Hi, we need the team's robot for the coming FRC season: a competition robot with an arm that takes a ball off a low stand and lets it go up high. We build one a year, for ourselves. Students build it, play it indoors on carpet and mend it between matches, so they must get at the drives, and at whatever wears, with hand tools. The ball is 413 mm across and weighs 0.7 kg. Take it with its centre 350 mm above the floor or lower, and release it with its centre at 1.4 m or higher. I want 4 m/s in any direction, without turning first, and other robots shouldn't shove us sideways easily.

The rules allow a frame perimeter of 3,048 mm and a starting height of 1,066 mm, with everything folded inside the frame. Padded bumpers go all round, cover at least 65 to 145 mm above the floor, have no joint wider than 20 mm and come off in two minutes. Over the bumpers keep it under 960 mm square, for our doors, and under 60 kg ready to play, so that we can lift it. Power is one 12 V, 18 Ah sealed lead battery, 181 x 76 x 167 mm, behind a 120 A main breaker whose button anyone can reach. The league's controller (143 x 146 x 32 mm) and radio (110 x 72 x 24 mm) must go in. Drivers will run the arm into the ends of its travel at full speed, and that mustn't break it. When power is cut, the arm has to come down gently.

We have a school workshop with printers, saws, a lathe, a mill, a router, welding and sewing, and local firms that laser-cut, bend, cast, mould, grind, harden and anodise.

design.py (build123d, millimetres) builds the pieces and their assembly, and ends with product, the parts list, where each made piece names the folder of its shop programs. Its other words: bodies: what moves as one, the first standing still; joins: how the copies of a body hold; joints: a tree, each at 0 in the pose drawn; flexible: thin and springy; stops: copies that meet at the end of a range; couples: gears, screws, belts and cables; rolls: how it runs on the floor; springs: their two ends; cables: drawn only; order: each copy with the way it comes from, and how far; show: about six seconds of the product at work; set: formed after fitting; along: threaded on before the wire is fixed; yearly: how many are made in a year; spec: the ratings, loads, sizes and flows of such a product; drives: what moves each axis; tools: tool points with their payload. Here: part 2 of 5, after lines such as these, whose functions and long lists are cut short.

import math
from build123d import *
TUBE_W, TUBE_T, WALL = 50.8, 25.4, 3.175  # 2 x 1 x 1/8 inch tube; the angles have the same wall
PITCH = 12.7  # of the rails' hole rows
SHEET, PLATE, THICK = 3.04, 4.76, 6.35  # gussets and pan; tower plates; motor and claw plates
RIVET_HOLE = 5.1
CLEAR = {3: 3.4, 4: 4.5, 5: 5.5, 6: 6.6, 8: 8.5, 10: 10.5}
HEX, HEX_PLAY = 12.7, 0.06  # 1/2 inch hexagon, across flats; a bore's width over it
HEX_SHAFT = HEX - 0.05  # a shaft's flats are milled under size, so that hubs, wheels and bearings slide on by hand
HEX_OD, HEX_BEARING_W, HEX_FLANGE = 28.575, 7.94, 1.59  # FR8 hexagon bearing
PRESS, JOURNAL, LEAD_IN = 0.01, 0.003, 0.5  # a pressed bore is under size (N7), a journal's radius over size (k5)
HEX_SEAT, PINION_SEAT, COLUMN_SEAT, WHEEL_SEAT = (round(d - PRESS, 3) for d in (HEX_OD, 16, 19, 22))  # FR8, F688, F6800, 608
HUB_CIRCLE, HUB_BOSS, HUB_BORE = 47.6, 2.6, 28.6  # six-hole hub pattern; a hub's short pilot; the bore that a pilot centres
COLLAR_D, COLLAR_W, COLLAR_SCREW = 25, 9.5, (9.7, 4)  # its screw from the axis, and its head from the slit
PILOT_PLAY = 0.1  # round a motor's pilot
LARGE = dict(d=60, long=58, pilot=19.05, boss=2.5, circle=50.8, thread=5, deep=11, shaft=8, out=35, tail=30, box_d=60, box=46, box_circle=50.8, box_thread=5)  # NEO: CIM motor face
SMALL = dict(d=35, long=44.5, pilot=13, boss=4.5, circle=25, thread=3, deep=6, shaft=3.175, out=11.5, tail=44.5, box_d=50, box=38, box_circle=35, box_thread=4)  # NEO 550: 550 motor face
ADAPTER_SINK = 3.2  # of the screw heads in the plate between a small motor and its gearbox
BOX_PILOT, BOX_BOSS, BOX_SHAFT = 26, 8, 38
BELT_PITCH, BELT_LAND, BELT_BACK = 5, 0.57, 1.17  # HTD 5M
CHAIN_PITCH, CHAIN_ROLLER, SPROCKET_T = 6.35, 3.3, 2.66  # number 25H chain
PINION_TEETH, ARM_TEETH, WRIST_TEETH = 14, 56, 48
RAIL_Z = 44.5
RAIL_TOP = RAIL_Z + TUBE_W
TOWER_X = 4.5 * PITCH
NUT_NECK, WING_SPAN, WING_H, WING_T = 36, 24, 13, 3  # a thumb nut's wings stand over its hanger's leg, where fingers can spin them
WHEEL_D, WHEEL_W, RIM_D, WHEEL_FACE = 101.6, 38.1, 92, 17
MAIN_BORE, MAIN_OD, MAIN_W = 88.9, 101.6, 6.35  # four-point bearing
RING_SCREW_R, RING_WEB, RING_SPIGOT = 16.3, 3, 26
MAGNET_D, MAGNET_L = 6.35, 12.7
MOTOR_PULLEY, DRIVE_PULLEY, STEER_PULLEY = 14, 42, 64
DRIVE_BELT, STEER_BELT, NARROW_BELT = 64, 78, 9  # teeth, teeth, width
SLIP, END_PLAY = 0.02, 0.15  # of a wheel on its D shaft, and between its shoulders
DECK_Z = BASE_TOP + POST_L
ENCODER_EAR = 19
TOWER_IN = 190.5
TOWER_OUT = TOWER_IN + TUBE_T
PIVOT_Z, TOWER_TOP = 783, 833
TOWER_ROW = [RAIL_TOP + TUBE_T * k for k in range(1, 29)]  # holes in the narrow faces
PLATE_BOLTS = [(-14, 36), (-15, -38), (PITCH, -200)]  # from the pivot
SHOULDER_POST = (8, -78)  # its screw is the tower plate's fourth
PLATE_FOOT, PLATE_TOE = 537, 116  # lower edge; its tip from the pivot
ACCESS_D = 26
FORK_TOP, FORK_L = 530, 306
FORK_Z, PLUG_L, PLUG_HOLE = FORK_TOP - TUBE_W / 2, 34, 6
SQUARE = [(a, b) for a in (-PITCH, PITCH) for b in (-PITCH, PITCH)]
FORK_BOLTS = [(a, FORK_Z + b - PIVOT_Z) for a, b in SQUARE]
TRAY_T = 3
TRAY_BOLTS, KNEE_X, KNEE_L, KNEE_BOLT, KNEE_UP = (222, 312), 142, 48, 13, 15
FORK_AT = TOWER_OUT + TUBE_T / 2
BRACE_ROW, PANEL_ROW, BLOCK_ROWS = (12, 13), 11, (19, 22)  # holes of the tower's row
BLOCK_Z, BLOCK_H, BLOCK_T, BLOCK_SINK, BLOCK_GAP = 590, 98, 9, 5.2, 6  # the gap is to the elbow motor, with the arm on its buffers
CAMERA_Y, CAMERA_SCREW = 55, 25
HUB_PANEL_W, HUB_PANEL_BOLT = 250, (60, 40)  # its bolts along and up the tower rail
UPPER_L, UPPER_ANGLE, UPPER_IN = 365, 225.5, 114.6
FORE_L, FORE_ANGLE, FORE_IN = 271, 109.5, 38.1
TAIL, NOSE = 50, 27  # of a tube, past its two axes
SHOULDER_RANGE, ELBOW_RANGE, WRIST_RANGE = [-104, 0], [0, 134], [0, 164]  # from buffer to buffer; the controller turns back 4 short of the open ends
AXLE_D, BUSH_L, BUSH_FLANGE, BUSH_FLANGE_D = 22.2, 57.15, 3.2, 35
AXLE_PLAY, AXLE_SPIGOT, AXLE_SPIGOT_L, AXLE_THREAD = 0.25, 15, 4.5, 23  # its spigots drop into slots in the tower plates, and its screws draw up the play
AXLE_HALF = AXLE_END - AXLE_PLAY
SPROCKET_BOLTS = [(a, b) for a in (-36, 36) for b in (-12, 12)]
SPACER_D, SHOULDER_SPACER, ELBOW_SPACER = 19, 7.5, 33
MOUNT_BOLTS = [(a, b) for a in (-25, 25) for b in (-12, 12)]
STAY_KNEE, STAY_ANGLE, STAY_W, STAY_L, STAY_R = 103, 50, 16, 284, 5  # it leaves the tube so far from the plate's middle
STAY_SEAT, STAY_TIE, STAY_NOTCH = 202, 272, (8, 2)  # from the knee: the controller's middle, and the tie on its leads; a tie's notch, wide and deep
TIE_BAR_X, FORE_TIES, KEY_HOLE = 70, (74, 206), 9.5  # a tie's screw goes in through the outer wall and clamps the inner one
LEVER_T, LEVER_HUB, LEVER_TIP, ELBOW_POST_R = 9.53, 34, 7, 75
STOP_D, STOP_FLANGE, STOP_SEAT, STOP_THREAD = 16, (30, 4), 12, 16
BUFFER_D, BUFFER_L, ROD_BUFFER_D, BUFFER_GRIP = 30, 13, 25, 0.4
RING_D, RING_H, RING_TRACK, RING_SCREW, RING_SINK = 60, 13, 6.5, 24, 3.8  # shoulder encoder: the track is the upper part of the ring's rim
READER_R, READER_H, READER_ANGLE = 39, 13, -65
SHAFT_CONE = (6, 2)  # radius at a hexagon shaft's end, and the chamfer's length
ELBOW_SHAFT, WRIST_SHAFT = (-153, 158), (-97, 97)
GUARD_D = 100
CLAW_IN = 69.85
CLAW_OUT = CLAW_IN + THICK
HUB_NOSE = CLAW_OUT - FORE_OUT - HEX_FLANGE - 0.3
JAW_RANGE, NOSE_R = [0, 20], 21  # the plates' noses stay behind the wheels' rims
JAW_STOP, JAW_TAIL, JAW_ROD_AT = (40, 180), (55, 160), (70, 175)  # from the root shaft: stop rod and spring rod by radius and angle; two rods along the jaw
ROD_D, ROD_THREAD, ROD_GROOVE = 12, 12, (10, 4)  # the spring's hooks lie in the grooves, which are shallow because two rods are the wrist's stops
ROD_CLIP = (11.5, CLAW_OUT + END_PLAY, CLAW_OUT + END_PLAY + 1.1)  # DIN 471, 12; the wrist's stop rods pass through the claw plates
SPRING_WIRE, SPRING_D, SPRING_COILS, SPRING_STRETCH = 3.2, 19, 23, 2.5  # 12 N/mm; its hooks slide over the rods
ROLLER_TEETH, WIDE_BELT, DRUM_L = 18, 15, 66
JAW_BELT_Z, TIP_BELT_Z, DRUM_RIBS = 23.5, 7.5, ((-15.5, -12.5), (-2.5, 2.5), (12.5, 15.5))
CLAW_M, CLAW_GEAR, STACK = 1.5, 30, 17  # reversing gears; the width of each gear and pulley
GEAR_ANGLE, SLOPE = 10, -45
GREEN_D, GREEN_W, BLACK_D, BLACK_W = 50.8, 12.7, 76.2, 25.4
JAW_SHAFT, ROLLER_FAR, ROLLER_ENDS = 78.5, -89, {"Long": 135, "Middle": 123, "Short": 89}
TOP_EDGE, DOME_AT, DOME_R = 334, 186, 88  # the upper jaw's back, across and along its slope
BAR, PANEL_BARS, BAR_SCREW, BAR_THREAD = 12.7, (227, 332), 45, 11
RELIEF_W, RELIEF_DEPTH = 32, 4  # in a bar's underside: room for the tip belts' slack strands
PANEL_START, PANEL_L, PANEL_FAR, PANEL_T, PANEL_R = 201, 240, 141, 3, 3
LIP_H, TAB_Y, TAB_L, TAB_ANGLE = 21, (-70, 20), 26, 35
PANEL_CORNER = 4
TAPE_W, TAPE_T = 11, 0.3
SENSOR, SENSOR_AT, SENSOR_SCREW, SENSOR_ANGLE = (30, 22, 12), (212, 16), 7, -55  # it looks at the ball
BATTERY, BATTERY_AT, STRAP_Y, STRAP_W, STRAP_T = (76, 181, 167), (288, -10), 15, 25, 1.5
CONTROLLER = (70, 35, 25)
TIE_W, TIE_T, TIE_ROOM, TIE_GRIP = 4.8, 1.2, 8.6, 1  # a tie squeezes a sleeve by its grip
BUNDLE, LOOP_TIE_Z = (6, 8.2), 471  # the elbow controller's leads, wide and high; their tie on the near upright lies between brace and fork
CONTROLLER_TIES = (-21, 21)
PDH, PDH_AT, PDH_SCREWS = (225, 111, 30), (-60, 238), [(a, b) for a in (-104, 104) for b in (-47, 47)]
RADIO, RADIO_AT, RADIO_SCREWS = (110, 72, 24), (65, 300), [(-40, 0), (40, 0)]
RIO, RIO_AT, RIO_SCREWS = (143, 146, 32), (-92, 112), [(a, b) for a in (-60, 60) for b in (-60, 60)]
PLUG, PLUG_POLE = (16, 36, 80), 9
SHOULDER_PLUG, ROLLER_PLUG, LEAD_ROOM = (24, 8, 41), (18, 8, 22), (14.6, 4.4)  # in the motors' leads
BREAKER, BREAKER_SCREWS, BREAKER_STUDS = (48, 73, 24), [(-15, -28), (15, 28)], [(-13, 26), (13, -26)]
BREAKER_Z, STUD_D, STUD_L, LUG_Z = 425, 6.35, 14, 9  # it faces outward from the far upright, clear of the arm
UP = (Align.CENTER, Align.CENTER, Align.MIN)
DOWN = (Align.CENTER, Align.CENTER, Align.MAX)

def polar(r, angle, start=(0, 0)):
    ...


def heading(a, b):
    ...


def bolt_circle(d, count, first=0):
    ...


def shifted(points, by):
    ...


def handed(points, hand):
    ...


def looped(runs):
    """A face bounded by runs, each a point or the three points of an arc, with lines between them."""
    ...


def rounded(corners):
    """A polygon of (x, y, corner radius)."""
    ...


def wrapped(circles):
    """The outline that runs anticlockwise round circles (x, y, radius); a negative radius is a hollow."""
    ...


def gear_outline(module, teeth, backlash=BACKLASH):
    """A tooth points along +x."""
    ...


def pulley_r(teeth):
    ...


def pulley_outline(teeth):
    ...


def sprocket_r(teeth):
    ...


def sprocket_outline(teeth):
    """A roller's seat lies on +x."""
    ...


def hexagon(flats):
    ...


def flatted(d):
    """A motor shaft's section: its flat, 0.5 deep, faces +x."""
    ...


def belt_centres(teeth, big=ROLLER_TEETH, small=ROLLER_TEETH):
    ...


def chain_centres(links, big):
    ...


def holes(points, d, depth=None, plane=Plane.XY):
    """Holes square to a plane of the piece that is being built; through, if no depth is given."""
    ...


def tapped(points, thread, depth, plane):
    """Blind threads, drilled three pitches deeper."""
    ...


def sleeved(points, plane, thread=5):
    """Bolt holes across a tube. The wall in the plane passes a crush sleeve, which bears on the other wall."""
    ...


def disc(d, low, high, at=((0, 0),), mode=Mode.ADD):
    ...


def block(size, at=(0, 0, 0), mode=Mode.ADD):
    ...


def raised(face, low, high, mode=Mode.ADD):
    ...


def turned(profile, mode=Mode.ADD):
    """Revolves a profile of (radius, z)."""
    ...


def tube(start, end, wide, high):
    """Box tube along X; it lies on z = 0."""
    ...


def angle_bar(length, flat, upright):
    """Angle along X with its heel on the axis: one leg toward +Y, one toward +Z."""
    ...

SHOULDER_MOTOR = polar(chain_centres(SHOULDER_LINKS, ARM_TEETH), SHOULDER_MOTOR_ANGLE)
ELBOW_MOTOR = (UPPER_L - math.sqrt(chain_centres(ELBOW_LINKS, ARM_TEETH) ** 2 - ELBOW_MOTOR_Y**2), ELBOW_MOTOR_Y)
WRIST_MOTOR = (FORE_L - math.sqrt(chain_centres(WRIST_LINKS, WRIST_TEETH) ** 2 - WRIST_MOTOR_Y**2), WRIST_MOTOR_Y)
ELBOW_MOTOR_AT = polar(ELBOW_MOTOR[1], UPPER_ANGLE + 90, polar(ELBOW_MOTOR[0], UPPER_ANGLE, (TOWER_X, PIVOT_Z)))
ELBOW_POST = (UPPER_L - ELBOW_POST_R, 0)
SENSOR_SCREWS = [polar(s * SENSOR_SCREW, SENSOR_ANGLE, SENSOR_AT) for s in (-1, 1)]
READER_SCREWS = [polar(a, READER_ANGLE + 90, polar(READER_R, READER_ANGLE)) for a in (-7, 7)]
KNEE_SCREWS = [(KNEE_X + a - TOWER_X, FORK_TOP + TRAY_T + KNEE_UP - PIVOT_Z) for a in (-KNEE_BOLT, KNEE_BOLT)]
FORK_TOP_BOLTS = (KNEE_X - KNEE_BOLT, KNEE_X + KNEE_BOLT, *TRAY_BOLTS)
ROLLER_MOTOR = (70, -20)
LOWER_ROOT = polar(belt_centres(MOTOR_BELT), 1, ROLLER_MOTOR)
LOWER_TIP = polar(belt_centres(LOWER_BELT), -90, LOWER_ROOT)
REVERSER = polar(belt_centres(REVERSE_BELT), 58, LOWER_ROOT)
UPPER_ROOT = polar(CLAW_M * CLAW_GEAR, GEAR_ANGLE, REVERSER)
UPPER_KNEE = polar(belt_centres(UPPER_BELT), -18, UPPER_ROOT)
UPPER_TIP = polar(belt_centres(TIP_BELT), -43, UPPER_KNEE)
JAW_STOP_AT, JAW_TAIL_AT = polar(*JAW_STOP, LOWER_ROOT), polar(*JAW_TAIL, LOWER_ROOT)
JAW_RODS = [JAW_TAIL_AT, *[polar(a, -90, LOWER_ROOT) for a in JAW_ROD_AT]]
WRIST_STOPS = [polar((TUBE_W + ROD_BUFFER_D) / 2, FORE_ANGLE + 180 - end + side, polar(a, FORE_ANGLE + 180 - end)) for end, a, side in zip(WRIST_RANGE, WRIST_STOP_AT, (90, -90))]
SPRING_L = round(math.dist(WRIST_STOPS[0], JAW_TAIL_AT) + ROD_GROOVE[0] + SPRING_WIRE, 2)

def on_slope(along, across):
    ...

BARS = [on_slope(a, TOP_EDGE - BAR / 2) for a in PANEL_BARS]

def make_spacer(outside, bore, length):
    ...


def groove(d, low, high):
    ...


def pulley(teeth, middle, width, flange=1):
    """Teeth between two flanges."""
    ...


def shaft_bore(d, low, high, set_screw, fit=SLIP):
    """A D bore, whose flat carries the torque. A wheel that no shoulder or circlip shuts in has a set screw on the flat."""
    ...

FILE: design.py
def make_small_pulley(middle, hub, low, high, bore, set_screw=None):
    """It has no flanges, so that it slides into its taut belt; the large pulley's flanges guide the belt."""
    with BuildPart() as wheel:
        raised(pulley_outline(MOTOR_PULLEY), middle - NARROW_BELT / 2 - 1, middle + NARROW_BELT / 2 + 1)
        disc(hub, low, high)
        shaft_bore(bore, low, DECK_Z, set_screw)
    return wheel.part


def make_wheel():
    with BuildPart() as wheel:
        half = [(9.5, 0), (9.5, WHEEL_FACE - 7), (WHEEL_SEAT / 2, WHEEL_FACE - 7), (WHEEL_SEAT / 2, WHEEL_FACE), (22, WHEEL_FACE), (25, 2), (42, 2), (43, WHEEL_W / 2), (RIM_D / 2, WHEEL_W / 2)]
        turned(half[1:] + handed(half, -1)[:0:-1])
        turned([(WHEEL_SEAT / 2, WHEEL_FACE), (RING_SPIGOT / 2, WHEEL_FACE), (RING_SPIGOT / 2, WHEEL_FACE + 2.2), (RING_SPIGOT / 2 - 0.3, WHEEL_FACE + 2.5), (WHEEL_SEAT / 2, WHEEL_FACE + 2.5)])  # it centres the bevel ring
        holes(bolt_circle(67, 6), 13)
        holes(bolt_circle(2 * RING_SCREW_R, 3), 3, 7, Plane.XY.offset(WHEEL_FACE))
    return wheel.part


def make_tread():
    with BuildPart() as tread:
        Cylinder(WHEEL_D / 2, WHEEL_W)
        chamfer(tread.edges().filter_by(GeomType.CIRCLE), 1)
        Hole(RIM_D / 2)
    return tread.part


def make_steering_encoder():
    with BuildPart() as encoder:
        with BuildSketch():
            SlotCenterToCenter(2 * ENCODER_EAR, 9)
        extrude(amount=3)
        disc(30, 0, 18)
        chamfer(encoder.edges().group_by(Axis.Z)[-1], 1)
        disc(22, 0, 6.5, mode=Mode.SUBTRACT)  # over the magnet
        block((10, 5, 3), (0, 0, 15), Mode.SUBTRACT)  # socket
        holes(bolt_circle(2 * ENCODER_EAR, 2), CLEAR[3])
    return encoder.part


def make_magnet():
    with BuildPart() as magnet:
        Cylinder(MAGNET_D / 2, MAGNET_L, align=DOWN)
    return magnet.part


# ================================================================ tower. In upright and plate the origin is the shoulder axis
def make_upright():
    with BuildPart() as upright:  # X is up
        tube(RAIL_TOP - PIVOT_Z, TOWER_TOP - PIVOT_Z, TUBE_W, TUBE_T)
        holes([(0, 0)], ACCESS_D)  # for the axle's bolt
        sleeved([(z, -x) for x, z in PLATE_BOLTS + FORK_BOLTS], Plane.XY.offset(TUBE_T))
        sleeved([(SHOULDER_POST[1], -SHOULDER_POST[0])], Plane.XY.offset(TUBE_T), 6)
        holes([(z - PIVOT_Z, TUBE_T / 2) for z in TOWER_ROW], RIVET_HOLE, plane=Plane.XZ)
    return upright.part


def gearbox_holes(motor, at):
    holes([at], BOX_PILOT + 0.4)
    holes(shifted(bolt_circle(motor["box_circle"], 4, 45), at), CLEAR[motor["box_thread"]])


def make_tower_plate():
    low, top, seat = PLATE_FOOT - PIVOT_Z, TOWER_TOP - PIVOT_Z, AXLE_SPIGOT / 2 + 0.1
    with BuildPart() as plate:
        raised(rounded([(-TUBE_W / 2, low, 3), (PLATE_TOE, low, 3), (PLATE_TOE, low + 20, 20), (TUBE_W / 2 + 3, top, 3), (-TUBE_W / 2, top, 3)]), -PLATE / 2, PLATE / 2)
        raised(looped([[(-seat, 0), (0, -seat), (seat, 0)], [(seat, top - 6)], [(seat + 3, top)], [(-seat - 3, top)], [(-seat, top - 6)]]), -PLATE, PLATE, Mode.SUBTRACT)  # the axle's slot
        holes(PLATE_BOLTS + KNEE_SCREWS, CLEAR[5])
        holes([SHOULDER_POST], STOP_SEAT)
        gearbox_holes(LARGE, SHOULDER_MOTOR)
        holes(READER_SCREWS, 3)  # M3
    return plate.part


def make_breaker_plate():  # it hangs on the far fork's bolts, and its origin is the breaker's middle
    top, wide, high = FORK_TOP - BREAKER_Z, BREAKER[1] / 2, BREAKER[0] / 2
    half = [(wide, -high, 4), (wide, high, 8), (TUBE_W / 2 - 3, top - TUBE_W, 8), (TUBE_W / 2 - 3, top - 3, 4)]
    with BuildPart() as plate:
        raised(rounded(half + [(-x, z, r) for x, z, r in half[::-1]]), 0, PLATE)
        holes(shifted(SQUARE, (0, FORK_Z - BREAKER_Z)), CLEAR[5])
        holes([(b, a) for a, b in BREAKER_SCREWS], CLEAR[4] + 0.5)
    return plate.part


def make_fork():
    start = TOWER_X - TUBE_W / 2
    with BuildPart() as fork:
        tube(start, start + FORK_L, TUBE_T, TUBE_W)
        sleeved(shifted(SQUARE, (TOWER_X, TUBE_W / 2)), Plane.XZ.offset(TUBE_T / 2))
        holes([(x, 0) for x in FORK_TOP_BOLTS], CLEAR[5])
    return fork.part


def make_fork_plug():
    bolt = TRAY_BOLTS[1] - (TOWER_X - TUBE_W / 2 + FORK_L)
    with BuildPart() as plug:
        with BuildSketch():
            RectangleRounded(TUBE_W, TUBE_T, 1.5)
        extrude(amount=4)
        with BuildSketch():
            RectangleRounded(TUBE_W - 2 * WALL + 0.06, TUBE_T - 2 * WALL + 0.06, 2)
        extrude(amount=-PLUG_L)
        chamfer(plug.edges().group_by(Axis.Z)[0], 1)
        holes([(0, bolt)], PLUG_HOLE, plane=Plane.YZ)  # the tray's outer bolt pins it
        with Locations(Pos(0, 0, bolt) * Rot(-45, 0, 0)):  # the hole's roof is pointed, to print without support
            Box(TUBE_W, PLUG_HOLE / 2, PLUG_HOLE / 2, align=(Align.CENTER, Align.MIN, Align.MAX), mode=Mode.SUBTRACT)
    return plug.part


def make_tray(outline, side):
    with BuildPart() as tray:
        raised(rounded(handed(outline, side)), 0, TRAY_T)
        holes([(x, side * FORK_AT) for x in FORK_TOP_BOLTS], CLEAR[5] + 0.5)
    return tray.part


def make_knee_bracket():
    with BuildPart() as knee:
        angle_bar(KNEE_L, TUBE_W, TUBE_T)
        holes([(s * KNEE_BOLT, FORK_AT - TOWER_IN) for s in (-1, 1)], CLEAR[5])
        holes([(s * KNEE_BOLT, KNEE_UP) for s in (-1, 1)], CLEAR[5], plane=Plane.XZ)
    return knee.part


def make_tower_brace():
    with BuildPart() as brace:
        tube(-TOWER_OUT, TOWER_OUT, TUBE_T, TUBE_W)
        sleeved([(s * (TOWER_IN + TUBE_T / 2), z) for s in (-1, 1) for z in (PITCH, 3 * PITCH)], Plane.XZ.offset(TUBE_T / 2))
        holes([(CAMERA_Y + s * CAMERA_SCREW, 3 * PITCH) for s in (-1, 1)], CLEAR[4], plane=Plane.XZ)
    return brace.part


HUB_PANEL_BOLTS = [(s * y, z) for s in (-1, 1) for y, z in ((HUB_PANEL_BOLT[0], RAIL_Z + HUB_PANEL_BOLT[1]), (TOWER_IN + TUBE_T / 2, TOWER_ROW[PANEL_ROW]))]


def make_hub_panel():
    low, ear = RAIL_Z + 6, TOWER_ROW[PANEL_ROW]
    half = [(HUB_PANEL_W / 2, low, 5), (HUB_PANEL_W / 2, ear - 12, 8), (TOWER_OUT, ear - 12, 4), (TOWER_OUT, ear + 12, 4)]
    with BuildPart() as panel:
        raised(rounded(half + [(-y, z, r) for y, z, r in half[::-1]]), 0, THICK)
        holes(HUB_PANEL_BOLTS, CLEAR[5] + 0.5)
        holes(shifted([(b, a) for a, b in PDH_SCREWS], PDH_AT) + shifted([(b, a) for a, b in RADIO_SCREWS], RADIO_AT), CLEAR[4] + 0.5)
        holes([(40, 130), (40, 190)], 40)  # for leads
    return panel.part


def make_stop_block():
    """It wraps the upright's outer corner, and keeps the elbow motor's sleeve off it: the origin is that corner, the upright lies toward +X and +Y."""
    with BuildPart() as stop:
        raised(rounded([(-BLOCK_T, TUBE_T, 2), (-BLOCK_T, -15, 12), (22, -15, 12), (22, 0, 0), (0, 0, 0), (0, TUBE_T, 0)]), 0, BLOCK_H)
        chamfer([edge for edge in stop.edges().group_by(Axis.Z)[-1] if edge.center().Y < -0.1 or edge.center().X < -BLOCK_T + 1], 1.5)
        holes([(ELBOW_MOTOR_AT[0] - TOWER_X + TUBE_W / 2, ELBOW_MOTOR_AT[1] - BLOCK_Z)], LARGE["d"] + 2 * BLOCK_GAP, TUBE_T, Plane.XZ.offset(BLOCK_GAP - TUBE_T))  # room for the motor
        seats = [(TUBE_T / 2, TOWER_ROW[k] - BLOCK_Z) for k in BLOCK_ROWS]
        holes(seats, CLEAR[5], plane=Plane.YZ)
        holes(seats, 10.5, BLOCK_SINK, Plane.YZ.offset(-BLOCK_T))
    return stop.part


def make_tapped_bar(d, length, thread, depth):
    with BuildPart() as bar:
        Cylinder(d / 2, length)
        chamfer(bar.edges().filter_by(GeomType.CIRCLE), 0.5)
        for end in (-1, 1):
            tapped([(0, 0)], thread, depth, Plane.XY.offset(end * length / 2))
    return bar.part


TAPPED_BARS = {  # diameter, length, thread, its depth
    "Upper arm tie": (SPACER_D, 2 * UPPER_IN, 5, 12),
    "Forearm tie": (12, 2 * FORE_IN, 5, 12),
}
AXLE_PROFILE = [(AXLE_SPIGOT / 2 - LEAD_IN, AXLE_HALF + AXLE_SPIGOT_L), (AXLE_SPIGOT / 2, AXLE_HALF + AXLE_SPIGOT_L - LEAD_IN), (AXLE_SPIGOT / 2, AXLE_HALF), (AXLE_D / 2 - 0.04 - LEAD_IN, AXLE_HALF), (AXLE_D / 2 - 0.04, AXLE_HALF - LEAD_IN)]


def stop_profile(length, spigot):
    """The buffer's side and the spigot's side of a stop post, each from its tip; the flange's seat is z = 0."""
    r, seat, (flange, thick) = STOP_D / 2, (STOP_SEAT - SLIP) / 2, STOP_FLANGE
    return [(r - 1, length), (r, length - 1), (r, thick + 3), (r + 2, thick), (flange / 2, thick)], [(seat - LEAD_IN, -spigot), (seat, LEAD_IN - spigot), (seat, 0), (flange / 2, 0)]


def make_stop_post(length, spigot):
    head, foot = stop_profile(length, spigot)
    with BuildPart() as post:
        turned([(0, length), *head, *foot[::-1], (0, -spigot)])
        tapped([(0, 0)], 6, STOP_THREAD, Plane.XY.offset(-spigot))
    return post.part


# ================================================================ arm
ENCODER_HOLES = bolt_circle(HUB_CIRCLE, 4, 45)
HUB_SCREWS = [polar(HUB_CIRCLE / 2, a) for a in (60, 120, 240, 300)]
OUTER_WALL = Plane.XY.offset(TUBE_T)


def make_upper_arm_tube(near):
    with BuildPart() as arm:
        tube(-TAIL, UPPER_L + NOSE, TUBE_W, TUBE_T)
        holes([(0, 0), (UPPER_L, 0)], HEX_SEAT)  # bush and bearings
        sleeved(SPROCKET_BOLTS, OUTER_WALL)
        holes([(TIE_BAR_X, 0)], CLEAR[5])
        disc(KEY_HOLE, TUBE_T - WALL, TUBE_T, [(TIE_BAR_X, 0)], Mode.SUBTRACT)
        holes(shifted(ENCODER_HOLES, (UPPER_L, 0)), 4)  # M4
        if near:
            sleeved(shifted(MOUNT_BOLTS, (ELBOW_MOTOR[0], 0)), OUTER_WALL)
        else:
            holes([ELBOW_POST], CLEAR[6])
            holes([ELBOW_POST], STOP_SEAT, WALL + 1)
    return arm.part


def make_forearm_tube(near):
    with BuildPart() as arm:
        tube(-TAIL, FORE_L + NOSE, TUBE_W, TUBE_T)
        raised(hexagon(HEX + HEX_PLAY), 0, TUBE_T, Mode.SUBTRACT)
        holes([(FORE_L, 0)], HEX_SEAT)
        sleeved(SPROCKET_BOLTS if near else shifted(MOUNT_BOLTS, (WRIST_MOTOR[0], 0)), OUTER_WALL)
        holes([(x, 0) for x in FORE_TIES], CLEAR[5])
        disc(KEY_HOLE, TUBE_T - WALL, TUBE_T, [(x, 0) for x in FORE_TIES], Mode.SUBTRACT)
        if not near:
            holes(shifted(ENCODER_HOLES, (FORE_L, 0)), 4)  # M4
    return arm.part


def stop_lever(reach, angle, turns):
    """A post stands at this reach and angle while the joint is at 0; the lever's two faces meet its buffer at the ends of the joint's range."""
    def arm(end, side):
        at = lambda along, across: polar(across, angle - end + 90 * side, polar(along, angle - end))
        return [(*at(reach + 5, BUFFER_D / 2 + LEVER_TIP), LEVER_TIP), (*at(LEVER_HUB + 12, BUFFER_D / 2 - 8), -8)]

    raised(wrapped([(0, 0, LEVER_HUB), *arm(turns[1], -1), (0, 0, LEVER_HUB), *arm(turns[0], 1)[::-1]]), 0, LEVER_T)


def make_shoulder_lever():
    with BuildPart() as lever:
        stop_lever(math.hypot(*SHOULDER_POST), heading((0, 0), SHOULDER_POST) - UPPER_ANGLE, SHOULDER_RANGE)
        raised(wrapped([(*SPROCKET_BOLTS[k], SPACER_D / 2) for k in (0, 2, 3, 1)]), 0, LEVER_T)
        holes([(0, 0)], HUB_BORE)
        holes(SPROCKET_BOLTS, CLEAR[5])
    return lever.part


def make_elbow_lever():
    with BuildPart() as lever:
        stop_lever(ELBOW_POST_R, UPPER_ANGLE + 180 - FORE_ANGLE, ELBOW_RANGE)
        holes([(0, 0)], HUB_BORE)
        holes(bolt_circle(HUB_CIRCLE, 6), CLEAR[5])
    return lever.part


def on_stay(along, across):
    return polar(across, STAY_ANGLE + 90, polar(along, STAY_ANGLE, (STAY_KNEE, 0)))


def stay_outline(x, y, r):
    """The circles that the stay wraps, in place of a plate's corner (x, y, radius). At the seat it is as wide as the controller is thick."""
    half, seat = STAY_W / 2, CONTROLLER[0] / 2
    hollow, bulge = half + STAY_R, CONTROLLER[2] - half - STAY_R
    crook = (y + r + STAY_R - hollow * math.cos(math.radians(STAY_ANGLE))) / math.sin(math.radians(STAY_ANGLE))
    circles = [(0, 0, half), (STAY_L - half, 0, half), (STAY_SEAT + seat + 2 * STAY_R, hollow, -STAY_R), (STAY_SEAT + seat - STAY_R, bulge, STAY_R),
               (STAY_SEAT - seat + STAY_R, bulge, STAY_R), (STAY_SEAT - seat - STAY_R, hollow, -STAY_R), (crook, hollow, -STAY_R)]
    return [(*on_stay(a, b), radius) for a, b, radius in circles] + [(x + r + STAY_R, y + r + STAY_R, -STAY_R)]


def make_motor_plate(motor, across):
    corner = (29, 17, 6)
    with BuildPart() as plate:
        raised(wrapped([(-29, -17, 6), (29, -17, 6), *(stay_outline(*corner) if motor is LARGE else [corner]), (0, across, motor["box_d"] / 2 + 4), (-29, 17, 6)]), -THICK / 2, THICK / 2)
        gearbox_holes(motor, (0, across))
        holes(MOUNT_BOLTS, CLEAR[5])
        if motor is SMALL:
            holes([(0, 0)], 12)  # for the key to the forearm tie's screw
        else:
            ties = [(STAY_SEAT + x, CONTROLLER[2]) for x in CONTROLLER_TIES] + [(STAY_TIE, STAY_W)]
            with BuildSketch():
                with Locations(*[on_stay(along, edge - STAY_W / 2) for along, wide in ties for edge in (0, wide)]):
                    RectangleRounded(STAY_NOTCH[0], 2 * STAY_NOTCH[1], 1.5, rotation=STAY_ANGLE)  # they keep the ties from sliding
            extrude(amount=THICK, both=True, mode=Mode.SUBTRACT)
    return plate.part


def make_arm_sprocket():
    with BuildPart() as sprocket:
        raised(sprocket_outline(ARM_TEETH), -SPROCKET_T / 2, SPROCKET_T / 2)
        holes([(0, 0)], HUB_BORE)  # on the shoulder's bush, or the elbow's hub
        holes(SPROCKET_BOLTS + HUB_SCREWS, CLEAR[5])
        holes(bolt_circle(2 * RING_SCREW, 2, 90), 3)  # M3
        holes([polar(40, a) for a in (65, 100, 235, 270, 305)], 6)
    return sprocket.part


def make_wrist_sprocket():
    with BuildPart() as sprocket:
        raised(sprocket_outline(WRIST_TEETH), -SPROCKET_T / 2, SPROCKET_T / 2)
        holes([(0, 0)], HUB_BORE)
        holes(bolt_circle(HUB_CIRCLE, 3, 60), CLEAR[5])
        holes(bolt_circle(68, 6, 30), 10)
    return sprocket.part


def make_wire_guard():
    with BuildPart() as guard:
        disc(GUARD_D, 0, TRAY_T)
        holes([(0, 0)], HUB_BORE + 0.2)
        holes(bolt_circle(HUB_CIRCLE, 3, 60), CLEAR[5])
    return guard.part


def make_hex_shaft(start, end):
    r, cone = SHAFT_CONE
    with BuildPart() as shaft:
        raised(hexagon(HEX_SHAFT), start, end)
        turned([(0, start), (r, start), (r + cone, start + cone), (r + cone, end - cone), (r, end), (0, end)], Mode.INTERSECT)
    return shaft.part


HEX_SHAFTS = {"Elbow shaft": ELBOW_SHAFT, "Wrist shaft": WRIST_SHAFT, "Jaw roller shaft": (-JAW_SHAFT, JAW_SHAFT), **{f"{size} roller shaft": (ROLLER_FAR, end) for size, end in ROLLER_ENDS.items()}}


def make_shaft_cap():
    with BuildPart() as cap:
        disc(18.5, -6, 3)
        chamfer(cap.edges().group_by(Axis.Z)[-1], 1.5)
        raised(hexagon(HEX_SHAFT - 0.04), -6, 0, Mode.SUBTRACT)
    return cap.part


# ================================================================ claw
ROLLERS = {"lower root": LOWER_ROOT, "lower tip": LOWER_TIP, "reverser": REVERSER, "upper root": UPPER_ROOT, "upper knee": UPPER_KNEE, "upper tip": UPPER_TIP}
FIXED_ROLLERS = [name for name in ROLLERS if name != "lower tip"]


def make_claw_plate():
    back = TOP_EDGE - NOSE_R - math.hypot(*UPPER_TIP) * math.cos(math.radians(heading((0, 0), UPPER_TIP) - SLOPE - 90))
    outline = [(0, 0, 34), (20, -62, -25), (*WRIST_STOPS[0], 14), (*LOWER_ROOT, 26), (276.5, -33, -60), (335, -37, -60), (*polar(61, -120, UPPER_KNEE), -40), (*UPPER_TIP, NOSE_R), (*polar(back, SLOPE + 90, UPPER_TIP), NOSE_R),
               (*on_slope(DOME_AT, TOP_EDGE - DOME_R), DOME_R), (118, 44, -30), (56, 46, -26), (*WRIST_STOPS[1], 13)]
    with BuildPart() as plate:
        raised(wrapped(outline), -THICK / 2, THICK / 2)
        holes([(0, 0), *[ROLLERS[name] for name in FIXED_ROLLERS]], HEX_SEAT)
        holes([*bolt_circle(HUB_CIRCLE, 3), JAW_STOP_AT], CLEAR[5])
        holes(WRIST_STOPS, ROD_D + 0.1)  # the rods bear on the plate at their full diameter
        gearbox_holes(SMALL, ROLLER_MOTOR)
        holes(BARS, CLEAR[4])
        holes(SENSOR_SCREWS, CLEAR[3])
        holes([on_slope(PANEL_BARS[0] + 13.125 * k, TOP_EDGE - BAR / 2) for k in range(1, 8)], CLEAR[4])  # for cable ties
    return plate.part


def make_jaw_plate():
    """The stop rod lies in a notch in its tail, whose sides end the jaw's swing."""
    r, first = JAW_STOP
    seats = [(*polar(0.5, first + end + side, polar(r, first + end, LOWER_ROOT)), -ROD_D / 2 - 0.5) for end, side in zip(JAW_RANGE, (90, -90))]
    finger = polar(ROD_D / 2 + 7, first + JAW_RANGE[1] + 90, polar(r + 8, first + JAW_RANGE[1], LOWER_ROOT))
    outline = [(*LOWER_TIP, NOSE_R), (*polar(412, 0, polar(130, -90, LOWER_ROOT)), -400), (*LOWER_ROOT, NOSE_R + 2), (*JAW_TAIL_AT, 12.5), *seats, (*finger, 7), (*polar(42, 180, polar(72, -90, LOWER_ROOT)), -20)]
    with BuildPart() as plate:
        raised(wrapped(outline), -THICK / 2, THICK / 2)
        holes([LOWER_ROOT, LOWER_TIP], HEX_SEAT)
        holes(JAW_RODS, CLEAR[5])
    return plate.part


def make_rod(length):
    with BuildPart() as rod:
        add(make_tapped_bar(ROD_D, length, 5, ROD_THREAD))
        groove(ROD_GROOVE[0], -ROD_GROOVE[1] / 2, ROD_GROOVE[1] / 2)
    return rod.part

def make_wrist_rod():
    with BuildPart() as rod:
        Cylinder(ROD_D / 2, 2 * (ROD_CLIP[2] + 1))
        chamfer(rod.edges().filter_by(GeomType.CIRCLE), 0.3)
        groove(ROD_GROOVE[0], -ROD_GROOVE[1] / 2, ROD_GROOVE[1] / 2)
        groove(*ROD_CLIP)
        groove(ROD_CLIP[0], -ROD_CLIP[2], -ROD_CLIP[1])
    return rod.part


def make_jaw_spring():
    mean = SPRING_D - SPRING_WIRE
    with BuildPart() as spring:
        disc(SPRING_D, mean - SPRING_WIRE / 2, SPRING_L - mean + SPRING_WIRE / 2)
        Hole(SPRING_D / 2 - SPRING_WIRE)
        with BuildSketch(Plane.XZ):
            with Locations((0, mean / 2), (0, SPRING_L - mean / 2)):
                Circle(SPRING_D / 2)
                Circle(SPRING_D / 2 - SPRING_WIRE, mode=Mode.SUBTRACT)
        extrude(amount=SPRING_WIRE / 2, both=True)
        block((SPRING_D, SPRING_D, SPRING_L), mode=Mode.INTERSECT)  # its length runs to the middle of the wire
    return spring.part


def make_claw_bar():
    with BuildPart() as bar:
        Box(BAR, BAR, 2 * CLAW_IN)
        block((BAR, RELIEF_DEPTH, RELIEF_W), (0, (RELIEF_DEPTH - BAR) / 2, -RELIEF_W / 2), Mode.SUBTRACT)
        for end in (-1, 1):
            tapped([(0, 0)], 4, BAR_THREAD, Plane.XY.offset(end * CLAW_IN))
        holes([(0, -BAR_SCREW), (0, BAR_SCREW)], 4, plane=Plane.XZ)  # M4
    return bar.part


def make_belt_drum():
    with BuildPart() as drum:
        pulley(ROLLER_TEETH, 0, DRUM_L - 3, 1.5)
        for low, high in DRUM_RIBS:  # between the belts
            disc(2 * pulley_r(ROLLER_TEETH) + 3.4, low, high)
        raised(hexagon(HEX + 0.2), -DRUM_L, DRUM_L, Mode.SUBTRACT)
    return drum.part


def make_roller_pulley():
    with BuildPart() as wheel:
        pulley(ROLLER_TEETH, 10, NARROW_BELT + 2, 1.5)
        disc(18, 0, STACK)
        raised(hexagon(HEX + 0.2), 0, STACK, Mode.SUBTRACT)
    return wheel.part


def make_claw_gear():
    with BuildPart() as gear:
        raised(gear_outline(CLAW_M, CLAW_GEAR, 0.25), 3, STACK - 1)
        disc(18, 0, STACK)
        raised(hexagon(HEX + 0.2), 0, STACK, Mode.SUBTRACT)
    return gear.part


PANEL_SCREWS = [(a - PANEL_START, s * BAR_SCREW) for a in PANEL_BARS for s in (-1, 1)]
LIP = Plane((0, PANEL_FAR + PANEL_R, PANEL_T + PANEL_R), (1, 0, 0), (0, -1, 0))  # the lip's inner face
TAB = Plane(Pos(PANEL_L, 0, -PANEL_R) * Rot(0, TAB_ANGLE, 0) * Pos(0, 0, PANEL_R + PANEL_T))  # the tab's outer face


def make_claw_panel():
    with BuildPart() as panel:
        raised(rounded([(0, -CLAW_OUT, PANEL_CORNER), (PANEL_L, -CLAW_OUT, PANEL_CORNER), (PANEL_L, PANEL_FAR, 0), (0, PANEL_FAR, 0)]), 0, PANEL_T)
        revolve(panel.faces().sort_by(Axis.Y)[-1], Axis((0, PANEL_FAR, PANEL_T + PANEL_R), (1, 0, 0)), 90)
        extrude(LIP * rounded([(0, 0, 0), (PANEL_L, 0, 0), (PANEL_L, LIP_H, PANEL_CORNER), (0, LIP_H, PANEL_CORNER)]), amount=-PANEL_T)
        root = Plane.YZ.offset(PANEL_L) * rounded([(TAB_Y[0], 0, 0), (TAB_Y[1], 0, 0), (TAB_Y[1], PANEL_T, 0), (TAB_Y[0], PANEL_T, 0)])
        revolve(root, Axis((PANEL_L, 0, -PANEL_R), (0, 1, 0)), TAB_ANGLE)
        extrude(TAB * rounded([(0, TAB_Y[0], 0), (TAB_L, TAB_Y[0], PANEL_CORNER), (TAB_L, TAB_Y[1], PANEL_CORNER), (0, TAB_Y[1], 0)]), amount=-PANEL_T)
        holes(PANEL_SCREWS, CLEAR[4] + 0.5)
    return panel.part


def make_tape(corners):
    with BuildPart() as tape:
        raised(looped([[p] for p in corners]), 0, TAPE_T)
    return tape.part


TAPES = {
    "Panel tape": [(0, 4 - CLAW_OUT), (TAPE_W, 4 - CLAW_OUT), (TAPE_W, PANEL_FAR - TAPE_W), (PANEL_L - TAPE_W, PANEL_FAR - TAPE_W), (PANEL_L - TAPE_W, TAB_Y[1]), (PANEL_L, TAB_Y[1]), (PANEL_L, PANEL_FAR), (0, PANEL_FAR)],
    "Lip tape": [(2, 0), (TAPE_W, 0), (TAPE_W, LIP_H - 5), (PANEL_L - TAPE_W, LIP_H - 5), (PANEL_L - TAPE_W, 0), (PANEL_L - 2, 0), (PANEL_L - 2, LIP_H - 1), (2, LIP_H - 1)],
    "Tab tape": [(0, TAB_Y[0] + 1), (TAB_L - 1, TAB_Y[0] + 1), (TAB_L - 1, TAB_Y[1] - 1), (0, TAB_Y[1] - 1), (0, TAB_Y[1] - 8), (TAB_L - 8, TAB_Y[1] - 8), (TAB_L - 8, TAB_Y[0] + 8), (0, TAB_Y[0] + 8)],
}


# ================================================================ bought: motors and drive parts. A motor's or gearbox's face is z = 0, its shaft points to +z
def make_motor(m):
    with BuildPart() as motor:
        disc(m["d"], -m["long"], 0)
        fillet(motor.edges().group_by(Axis.Z)[0], 3)
        groove(m["d"] - 1, -15, -14)  # between can and front cap
        disc(m["pilot"], 0, m["boss"])
        disc(m["shaft"] + 0.1, -m["tail"] - 0.2, m["boss"], mode=Mode.SUBTRACT)
        disc(m["d"] - 14, -m["long"], 0.6 - m["long"], mode=Mode.SUBTRACT)
        holes(bolt_circle(m["circle"], 4, 45), m["thread"], m["deep"])
    return motor.part


def make_rotor(m):
    """The large motor's shaft has a flat; the small one's is round, and runs out at the back, where an anvil bears it while its pinion is pressed on."""
    with BuildPart() as rotor:
        disc(m["shaft"], -m["tail"], 4 if m is LARGE else m["out"])
        if m is LARGE:
            raised(flatted(m["shaft"]), 4, m["out"])
    return rotor.part


def make_gearbox(m):
    with BuildPart() as box:
        disc(m["box_d"], -m["box"], 0)
        chamfer(box.edges().filter_by(GeomType.CIRCLE), 1)
        for z in (0.3, 0.55, 0.8):  # between its stages
            groove(m["box_d"] - 1.6, -z * m["box"] - 0.8, -z * m["box"])
        disc(BOX_PILOT, 0, 3)
        disc(18.2, -m["box"], 3, mode=Mode.SUBTRACT)
        disc(LARGE["pilot"] + PILOT_PLAY, -m["box"], 3 - m["box"], mode=Mode.SUBTRACT)
        holes(bolt_circle(m["box_circle"], 4, 45), m["box_thread"] + 0.3)
    return box.part


def make_gearbox_input(m):
    with BuildPart() as sun:
        if m is LARGE:
            disc(18, 5 - m["box"], -10)
            raised(flatted(m["shaft"] + SLIP), -m["box"], m["out"] + 0.5 - m["box"], Mode.SUBTRACT)
        else:
            disc(12, -1.5 - m["box"], -10)
            disc(18, 5 - m["box"], -10)
            holes([(0, 0)], m["shaft"] - PRESS, m["out"] - THICK + 2, Plane.XY.offset(-m["box"]))
    return sun.part


def make_motor_adapter():
    """The motor lies against z = 0; the pilot on top enters the gearbox."""
    with BuildPart() as plate:
        disc(SMALL["box_d"], 0, THICK)
        disc(LARGE["pilot"], THICK, THICK + 2)
        Hole((SMALL["pilot"] + PILOT_PLAY) / 2)
        holes(bolt_circle(SMALL["box_circle"], 4, 45), SMALL["box_thread"])
        holes(bolt_circle(SMALL["circle"], 2), CLEAR[3])
        holes(bolt_circle(SMALL["circle"], 2), 5.8, ADAPTER_SINK, Plane.XY.offset(THICK))
    return plate.part


def make_gearbox_output():
    with BuildPart() as carrier:
        disc(18, -9.5, BOX_BOSS)
        raised(hexagon(HEX), BOX_BOSS, BOX_SHAFT)
    return carrier.part


def make_small_sprocket():
    with BuildPart() as sprocket:
        raised(sprocket_outline(PINION_TEETH), -SPROCKET_T / 2, SPROCKET_T / 2)
        disc(21.6, 0, 11)
        raised(hexagon(HEX + HEX_PLAY), -5, 11, Mode.SUBTRACT)
        holes([(0, 7.4)], 4, 5, Plane.XZ.offset(-10))  # M4 set screw
    return sprocket.part


def chain_pins(links, big, seat):
    """Each pin, anticlockwise, and the angle of a seat of the small sprocket. The large one is at the origin, with a seat at the angle given."""
    c, r1, r2 = chain_centres(links, big), sprocket_r(big), sprocket_r(PINION_TEETH)
    turn = math.degrees(math.acos((r1 - r2) / c))
    wrap1, run, wrap2 = big * (1 - turn / 180), c * math.sin(math.radians(turn)) / CHAIN_PITCH, PINION_TEETH * turn / 180
    first, pins = (seat - turn) * big / 360 % 1, []
    for s in [first + k for k in range(links)]:
        if s < wrap1:
            pins.append(polar(r1, turn + s * 360 / big))
        elif s < wrap1 + run:
            pins.append(polar((s - wrap1) * CHAIN_PITCH, 90 - turn, polar(r1, -turn)))
        elif s < wrap1 + run + wrap2:
            pins.append(polar(r2, (s - wrap1 - run) * 360 / PINION_TEETH - turn, (c, 0)))
        else:
            pins.append(polar((s - wrap1 - run - wrap2) * CHAIN_PITCH, turn + 90, polar(r2, turn, (c, 0))))
    return pins, (first - wrap1 - run) % 1 * 360 / PINION_TEETH - turn


def make_chain(links, big, seat, tensioner):
    """Its turnbuckle lies at the pin named, at the start of the run along which it travels."""
    pins, c = chain_pins(links, big, seat)[0], chain_centres(links, big)
    band = lambda h: wrapped([(0, 0, sprocket_r(big) + h), (c, 0, sprocket_r(PINION_TEETH) + h)])
    with BuildSketch() as inner:
        add(band(2.2))
        add(band(-2.2), mode=Mode.SUBTRACT)
    with BuildSketch() as outer:
        with Locations(*[Location(((a[0] + b[0]) / 2, (a[1] + b[1]) / 2), heading(a, b)) for a, b in zip(pins[::2], pins[1::2])]):
            SlotCenterToCenter(CHAIN_PITCH, 5.8)
    with BuildPart() as chain:
        for side in (-1, 1):
            extrude(Pos(0, 0, 1.6 * side) * inner.sketch, amount=0.9, dir=(0, 0, side))
            extrude(Pos(0, 0, 2.5 * side) * outer.sketch, amount=1.1, dir=(0, 0, side))
        disc(CHAIN_ROLLER, -1.6, 1.6, pins)
        with Locations(Location(pins[tensioner], heading(pins[tensioner], pins[tensioner + 1]))):
            Box(20, 7, 7.8)
    return chain.part


def make_belt(teeth, width, big=ROLLER_TEETH, small=ROLLER_TEETH):
    """The large pulley is at the origin."""
    c, r1, r2 = belt_centres(teeth, big, small), pulley_r(big), pulley_r(small)
    turn = math.degrees(math.acos((r1 - r2) / c))
    run, start = c * math.sin(math.radians(turn)), polar(r1 - BELT_LAND, -turn)
    spot = lambda s, h=0: polar(-h, -turn, polar(s, 90 - turn, start))
    cogs = [[spot(s - 1.6), spot(s, 2), spot(s + 1.6)] for s in range(math.ceil(2.2 * math.sqrt(r1)) + 2, int(run - 2.2 * math.sqrt(r2)) - 1, BELT_PITCH)]
    ends = [[polar(r - BELT_LAND, a, (x, 0)) for a in angles] for r, x, angles in ((r1, 0, (turn, 180, -turn)), (r2, c, (-turn, 0, turn)))]
    with BuildPart() as belt:
        raised(wrapped([(0, 0, r1 + BELT_BACK), (c, 0, r2 + BELT_BACK)]), -width / 2, width / 2)
        raised(looped([ends[0], *cogs, ends[1], *[handed(cog, -1)[::-1] for cog in cogs[::-1]]]), -width / 2, width / 2, Mode.SUBTRACT)
    return belt.part


# bore, outside, width, flange diameter, flange thickness, inner ring. The flange's underside, or else one face, is z = 0
BEARINGS = {
    "Main bearing": (MAIN_BORE, MAIN_OD, MAIN_W, 0, MAIN_W, 94.4),
    "Wheel bearing": (8, 22, 7, 0, 7, 12.5),
    "Pinion bearing": (8, 16, 5, 18, 1.1, 10.6),
    "Column bearing": (10, 19, 5, 21, 1, 12.9),
    "Hex bearing": (0, HEX_OD, HEX_BEARING_W, 31.1, HEX_FLANGE, 18.5),
}


def make_outer_ring(bore, outside, width, flange, top, inner):
    with BuildPart() as ring:
        disc(outside, top - width, top)
        chamfer(ring.edges().group_by(Axis.Z)[0] if flange else ring.edges().filter_by(GeomType.CIRCLE), 0.3)
        if flange:
            disc(flange, 0, top)
        for z in (top - width, top):
            holes([(0, 0)], (inner + outside) / 2 - 1, 0.3, Plane.XY.offset(z))  # shields
        Hole(inner / 2 + 0.1)
        if flange:
            disc((inner + outside) / 2 + 0.2, top - 0.7 * width - 0.05, top - 0.3 * width + 0.05, mode=Mode.SUBTRACT)
    return ring.part


def make_inner_ring(bore, outside, width, flange, top, inner):
    with BuildPart() as ring:
        disc(inner, top - width, top)
        if flange:
            disc((inner + outside) / 2, top - 0.7 * width, top - 0.3 * width)  # the row of balls
        if bore:
            Hole(bore / 2)
        else:
            raised(hexagon(HEX + HEX_PLAY), top - width, top, Mode.SUBTRACT)
    return ring.part


def make_bush():
    with BuildPart() as bush:
        turned([(AXLE_D / 2, -BUSH_L), (HEX_OD / 2 - LEAD_IN, -BUSH_L), (HEX_OD / 2, LEAD_IN - BUSH_L), (HEX_OD / 2, 0), (BUSH_FLANGE_D / 2, 0), (BUSH_FLANGE_D / 2, BUSH_FLANGE), (AXLE_D / 2, BUSH_FLANGE)])
    return bush.part


def make_collar():
    with BuildPart() as collar:
        disc(COLLAR_D, 0, COLLAR_W)
        chamfer(collar.edges().filter_by(GeomType.CIRCLE), 0.5)
        raised(hexagon(HEX + 0.02), 0, COLLAR_W, Mode.SUBTRACT)
        block((8, 1.2, COLLAR_W), (10, 0, 0), Mode.SUBTRACT)  # the slit
        for d, depth, y in ((3, 10, 0), (CLEAR[3], 5, 5), (5.8, 5, COLLAR_SCREW[1] + 5)):  # thread, clearance, head
            holes([(COLLAR_SCREW[0], COLLAR_W / 2)], d, depth, Plane.XZ.offset(y))
    return collar.part


def make_hex_spacer(length):
    with BuildPart() as spacer:
        disc(18, 0, length)
        raised(hexagon(HEX + 0.3), 0, length, Mode.SUBTRACT)
    return spacer.part


def make_hex_hub():
    with BuildPart() as hub:
        disc(57, 0, THICK)
        disc(HEX_OD - 0.03, -THICK, THICK + HUB_BOSS)  # a pilot on each side
        disc(18, -HUB_NOSE, 0)
        raised(hexagon(HEX + HEX_PLAY), -HUB_NOSE, THICK + HUB_BOSS, Mode.SUBTRACT)
        holes(bolt_circle(HUB_CIRCLE, 6), 5)  # M5
    return hub.part


def make_green_wheel():
    with BuildPart() as wheel:
        disc(GREEN_D, 0, GREEN_W)
        chamfer(wheel.edges().filter_by(GeomType.CIRCLE), 0.8)
        raised(hexagon(HEX - 0.3), 0, GREEN_W, Mode.SUBTRACT)
        holes(bolt_circle(32, 6, 30), 9)
    return wheel.part


def make_black_wheel():
    with BuildPart() as wheel:
        turned([(0, 0), (9, 0), (9, 10), (31, 10), (32, 3), (BLACK_D / 2 - 1, 3), (BLACK_D / 2, 4), (BLACK_D / 2, BLACK_W + 2), (BLACK_D / 2 - 1, BLACK_W + 3), (32, BLACK_W + 3), (31, 21), (14, 21), (14, BLACK_W + 3), (0, BLACK_W + 3)])
        raised(hexagon(HEX + HEX_PLAY), 0, BLACK_W + 3, Mode.SUBTRACT)
        holes(bolt_circle(HUB_CIRCLE, 6), 6)
    return wheel.part


def make_ring(outside, bore, length):
    with BuildPart() as ring:
        disc(outside, 0, length)
        Hole(bore / 2)
    return ring.part


# ================================================================ bought: sensors and electrics. Most stand on z = 0; plugs and ties are centred on it
def make_shaft_encoder():
    with BuildPart() as case:
        with BuildSketch():
            SlotCenterToCenter(HUB_CIRCLE, 10, rotation=45)
        extrude(amount=4)
        disc(39, 0, 12)
        block((10, 14, 8), (-21, 0, 4))  # socket
        Hole(9.1)
        holes(ENCODER_HOLES[::2], CLEAR[4])
    return case.part


def make_encoder_hub():
    with BuildPart() as hub:
        disc(18, 0.5, 12)
        raised(hexagon(HEX + HEX_PLAY), 0, 12, Mode.SUBTRACT)
    return hub.part


def make_encoder_ring():
    with BuildPart() as ring:
        disc(RING_D - 2, 0, RING_H)
        disc(RING_D, RING_H - RING_TRACK, RING_H)
        Hole((BUSH_FLANGE_D + SLIP) / 2)  # the bush's flange centres it
        holes(bolt_circle(2 * RING_SCREW, 2, 90), CLEAR[3])
        holes(bolt_circle(2 * RING_SCREW, 2, 90), 6.2, RING_SINK, Plane.XY.offset(RING_H))
    return ring.part


def make_encoder_reader():
    with BuildPart() as reader:
        block((16, 22, 3.5))
        block((16, 7, READER_H))
        holes([(0, -7), (0, 7)], CLEAR[3])
    return reader.part


def make_case(size, screws=(), thread=4, radius=4):
    """A closed unit with threaded inserts in its back."""
    with BuildPart() as case:
        with BuildSketch():
            RectangleRounded(*size[:2], radius)
        extrude(amount=size[2])
        chamfer(case.edges().group_by(Axis.Z)[-1], 1.5)
        if screws:
            holes(screws, thread, 8)
    return case.part


def make_distance_sensor():
    with BuildPart() as sensor:
        add(make_case(SENSOR, [(-SENSOR_SCREW, 0), (SENSOR_SCREW, 0)], 3, 2))
        block((1.2, 10, 5), (SENSOR[0] / 2, 0, 4), Mode.SUBTRACT)  # window
    return sensor.part


def make_controller():
    with BuildPart() as case:
        add(make_case(CONTROLLER, radius=3))
        block((20, 26, 1), (0, 0, CONTROLLER[2] - 0.6), Mode.SUBTRACT)
        with GridLocations(4, 1, 2, 1):
            with Locations((-24, 0, CONTROLLER[2]), (24, 0, CONTROLLER[2])):
                Box(1.6, 22, 2, mode=Mode.SUBTRACT)  # vents
    return case.part


def make_main_controller():
    with BuildPart() as case:
        add(make_case(RIO, RIO_SCREWS, radius=8))
        for at, size in (((-60, 0), (11, 104)), ((60, 0), (11, 104)), ((0, 60), (96, 11)), ((0, 12), (52, 9))):  # header bays
            block((*size, 7), (*at, RIO[2] - 7), Mode.SUBTRACT)
    return case.part


PDH_WAYS = [-100 + 15.5 * k for k in range(10)]  # branch terminals along each edge


def make_distribution_hub():
    return make_case(PDH, PDH_SCREWS, radius=5)


def make_hub_terminals():
    with BuildPart() as strip:
        block((155, 20, 3), (-30, 0, 0))
        with Locations(*[(x + s * 3.7, 0, 3) for x in PDH_WAYS for s in (-1, 1)]):
            Box(5.6, 18, 6, align=UP)  # levers
    return strip.part


def make_hub_breakers():
    with BuildPart() as strip:
        block((155, 22, 2), (-30, 0, 0))
        with Locations(*[(x, 0, 2) for x in PDH_WAYS]):
            Box(7, 20, 11, align=UP)
    return strip.part


def make_battery():
    with BuildPart() as battery:
        with BuildSketch():
            RectangleRounded(*BATTERY[:2], 3)
        extrude(amount=BATTERY[2])
        with BuildSketch(Plane.XY.offset(BATTERY[2] - 20)):  # the lid's seam
            Rectangle(*BATTERY[:2])
            RectangleRounded(BATTERY[0] - 1.6, BATTERY[1] - 1.6, 3, mode=Mode.SUBTRACT)
        extrude(amount=1.5, mode=Mode.SUBTRACT)
        for end in (-1, 1):
            block((26, 26, 14), (13 - BATTERY[0] / 2, end * (BATTERY[1] / 2 - 13), BATTERY[2] - 14), Mode.SUBTRACT)
    return battery.part


def make_battery_post():
    with BuildPart() as post:
        block((20, 20, 2))
        block((12, 6, 14))
    return post.part


def make_post_boot():
    """It is pushed down over a battery post and its lug; the lead leaves through its neck."""
    with BuildPart() as boot:
        with BuildSketch():
            RectangleRounded(24, 24, 2)
        extrude(amount=17)
        chamfer(boot.edges().group_by(Axis.Z)[-1], 1.5)
        disc(13, 17, 28)
        block((20.4, 20.4, 2.2), mode=Mode.SUBTRACT)
        block((12 - BUFFER_GRIP, 6 - BUFFER_GRIP, 14), mode=Mode.SUBTRACT)
        disc(8.2, 14, 28, mode=Mode.SUBTRACT)
    return boot.part


def make_stud_boot():
    with BuildPart() as boot:
        disc(17, 0, STUD_L + 3)
        fillet(boot.edges().group_by(Axis.Z)[-1], 2)
        with BuildSketch(Plane.YZ):
            with Locations((0, LUG_Z)):
                Circle(5.8)
        extrude(amount=20)
        disc(STUD_D - BUFFER_GRIP, 0, STUD_L, mode=Mode.SUBTRACT)
        holes([(0, LUG_Z)], 8.2, 11, Plane.YZ.offset(11))
    return boot.part


def make_lead_plug(wide, thick, length):
    """A mated pair of plugs in a motor's leads, which lie side by side along X and run along Z."""
    with BuildPart() as plug:
        Box(wide, thick, length)
        chamfer(plug.edges().filter_by(Axis.Z), 1)
        with Locations((0, thick / 2, 0), (0, -thick / 2, 0)):
            Box(wide, 1, 0.8, mode=Mode.SUBTRACT)  # the joint of its halves
        Box(*LEAD_ROOM, length, mode=Mode.SUBTRACT)
    return plug.part


def make_round_tie(bundle):
    d = bundle - TIE_GRIP
    with BuildPart() as tie:
        disc(d + 2 * TIE_T, -TIE_W / 2, TIE_W / 2)
        block((4.5, 7, TIE_W + 2), (d / 2 + 2.4, 0, -TIE_W / 2 - 1))
        Hole(d / 2)
    return tie.part


def make_battery_plug():
    with BuildPart() as plug:
        Box(*PLUG)
        chamfer(plug.edges().filter_by(Axis.Z), 2)
        for z in (-22, -14, -0.5, 12, 20):  # grips, and the joint of its halves
            block((1.6, PLUG[1], 2), (PLUG[0] / 2, 0, z), Mode.SUBTRACT)
    return plug.part


def make_main_breaker():
    with BuildPart() as breaker:
        add(make_case(BREAKER, BREAKER_SCREWS))
        disc(STUD_D, BREAKER[2], BREAKER[2] + STUD_L, BREAKER_STUDS)
    return breaker.part


def make_button():
    with BuildPart() as button:
        disc(14, 0, 8)
        fillet(button.edges().group_by(Axis.Z)[-1], 2)
    return button.part


def make_camera():
    with BuildPart() as camera:
        add(make_case((48, 80, 18), [(14, -CAMERA_SCREW), (14, CAMERA_SCREW)], radius=6))
        disc(16, 18, 22)
        disc(10, 21, 22, mode=Mode.SUBTRACT)  # lens
    return camera.part


def make_lamp_body():
    with BuildPart() as body:
        disc(29, 0, 4)
        disc(22, -42, 0)
    return body.part


def make_lamp_lens():
    with BuildPart() as lens:
        disc(29, 4, 26)
        fillet(lens.edges().group_by(Axis.Z)[-1], 7)
    return lens.part


def make_band(corners, thick, width, head=None):
    """A strap or cable tie drawn tight round corners of (x, y)."""
    with BuildPart() as band:
        raised(wrapped([(x, y, thick) for x, y in corners]), -width / 2, width / 2)
        raised(looped([[p] for p in corners]), -width / 2, width / 2, Mode.SUBTRACT)
        if head:
            block((7, 4.5, width + 2), (head[0], head[1] + 2.3, -width / 2 - 1))
    return band.part


def round_box(wide, low, high):
    return [(-wide / 2, low), (wide / 2, low), (wide / 2, high), (-wide / 2, high)]


TIE_HEAD = (11, CONTROLLER[2])
PAN_TIE = round_box(CONTROLLER[1], -SHEET, CONTROLLER[2])
TUBE_TIE = [*round_box(TUBE_W, -TUBE_T, 0)[:3], *PAN_TIE[2:], (-TUBE_W / 2, 0)]
LEAD_TIE = [*TUBE_TIE[:2], (TUBE_W / 2 + TIE_ROOM, 3 - TUBE_T), (TUBE_W / 2 + TIE_ROOM, -3), TUBE_TIE[2], TUBE_TIE[-1]]  # leads lie on the tube's narrow face
STAY_BACK, STAY_WAIST = CONTROLLER[1] / 2 + THICK, STAY_W - 2 * STAY_NOTCH[1]
SEAT_TIE = [*round_box(CONTROLLER[1], 0, 0)[:2], (STAY_BACK, STAY_NOTCH[1]), (STAY_BACK, CONTROLLER[2] - STAY_NOTCH[1]), *PAN_TIE[2:]]  # the controller lies on its side
TOE_TIE = [*round_box(STAY_WAIST, -THICK, 0)[:3], *round_box(BUNDLE[0], 0, BUNDLE[1])[2:], (-STAY_WAIST / 2, 0)]  # leads lie on the stay's outer face


# ================================================================ bought: fasteners. The bearing face is z = 0, the shank points to -z
SOCKET = {3: 2.5, 4: 3, 5: 4, 8: 6, 10: 8}
CAP_HEAD = {3: 5.5, 4: 7, 5: 8.5, 8: 13, 10: 16}
BUTTON_HEAD = {3: (5.7, 1.65, 2), 4: (7.6, 2.2, 2.5), 5: (9.5, 2.75, 3), 6: (10.5, 3.3, 4)}
NUTS = {5: (8, 4.7, 6.2), 8: (13, 6.8, 9.2)}


def shank(d, length):
    return [(0, -length), (0.39 * d, -length), (d / 2, 0.11 * d - length), (d / 2, 0)]


def make_cap_screw(d, length):
    with BuildPart() as screw:
        turned([*shank(d, length), (CAP_HEAD[d] / 2, 0), (CAP_HEAD[d] / 2, 0.9 * d), (0.45 * CAP_HEAD[d], d), (0, d)])
        raised(hexagon(SOCKET[d]), 0.45 * d, d, Mode.SUBTRACT)
    return screw.part


def make_button_screw(d, length):
    head, high, key = BUTTON_HEAD[d]
    with BuildPart() as screw:
        revolve(Plane.XZ * looped([*[[p] for p in shank(d, length)], [(head / 2, 0)], [(head / 2, 0.15 * high), (0.38 * head, 0.65 * high), (0.21 * head, high)], [(0, high)]]), Axis.Z)
        raised(hexagon(key), 0.4 * high, high, Mode.SUBTRACT)
    return screw.part


def make_set_screw(d):
    with BuildPart() as screw:
        turned([*shank(d, d), (0, 0)])
        raised(hexagon(d / 2), -0.4 * d, 0, Mode.SUBTRACT)
    return screw.part


def make_wood_screw():
    with BuildPart() as screw:
        turned([(0, -16), (0.15, -16), (2, -11.2), (2, -2), (4, 0), (0, 0)])
        for size in ((4, 0.9, 1.5), (0.9, 4, 1.5)):
            block(size, (0, 0, -1.5), Mode.SUBTRACT)
    return screw.part


def make_tapping_screw():
    return make_pan_screw([(0, -13), (0.8, -13), (2.1, -10), (2.1, 0)])


def make_pan_screw(stem):
    with BuildPart() as screw:
        turned([*stem, (4, 0), (4, 1.8), (2.6, 3.1), (0, 3.1)])
        for size in ((4, 0.9, 1.8), (0.9, 4, 1.8)):
            block(size, (0, 0, 1.3), Mode.SUBTRACT)
    return screw.part


def make_lock_nut(d):
    flats, high, top = NUTS[d]
    with BuildPart() as nut:
        raised(hexagon(flats), 0, high)
        turned([(0, high), (0.47 * flats, high), (0.4 * flats, top), (0, top)])
        Hole(d / 2)
    return nut.part


def make_thin_nut():
    with BuildPart() as nut:
        raised(hexagon(NUTS[5][0]), 0, 2.5)
        Hole(2.5)
    return nut.part


def make_thumb_nut():
    with BuildPart() as nut:
        disc(17, 0, 3)
        disc(11, 0, NUT_NECK)
        with BuildSketch(Plane.XZ) as wings:
            half = [(4, NUT_NECK - 1), (WING_SPAN / 2, NUT_NECK + 1), (WING_SPAN / 2, NUT_NECK + WING_H), (5, NUT_NECK + WING_H), (2.5, NUT_NECK + 3)]
            Polygon(*half, *[(-x, z) for x, z in reversed(half)], align=None)
            fillet(wings.vertices().group_by(Axis.Y)[-1], 2.5)
        extrude(amount=WING_T / 2, both=True)
        holes([(0, 0)], 5, 12)  # M5
    return nut.part


def make_lamp_nut():
    return make_spacer(29, 22, 5)


def make_rivet():
    back = -SHEET - WALL - 0.14
    with BuildPart() as rivet:
        turned([(0, back - 5), (2.7, back - 5), (3.6, back - 2), (3.6, back), (2.5, back), (2.5, 0), (5.25, 0), (5.25, 0.7), (3.4, 1.7), (1.5, 2.1), (1.5, 0.6), (0, 0.6)])
    return rivet.part
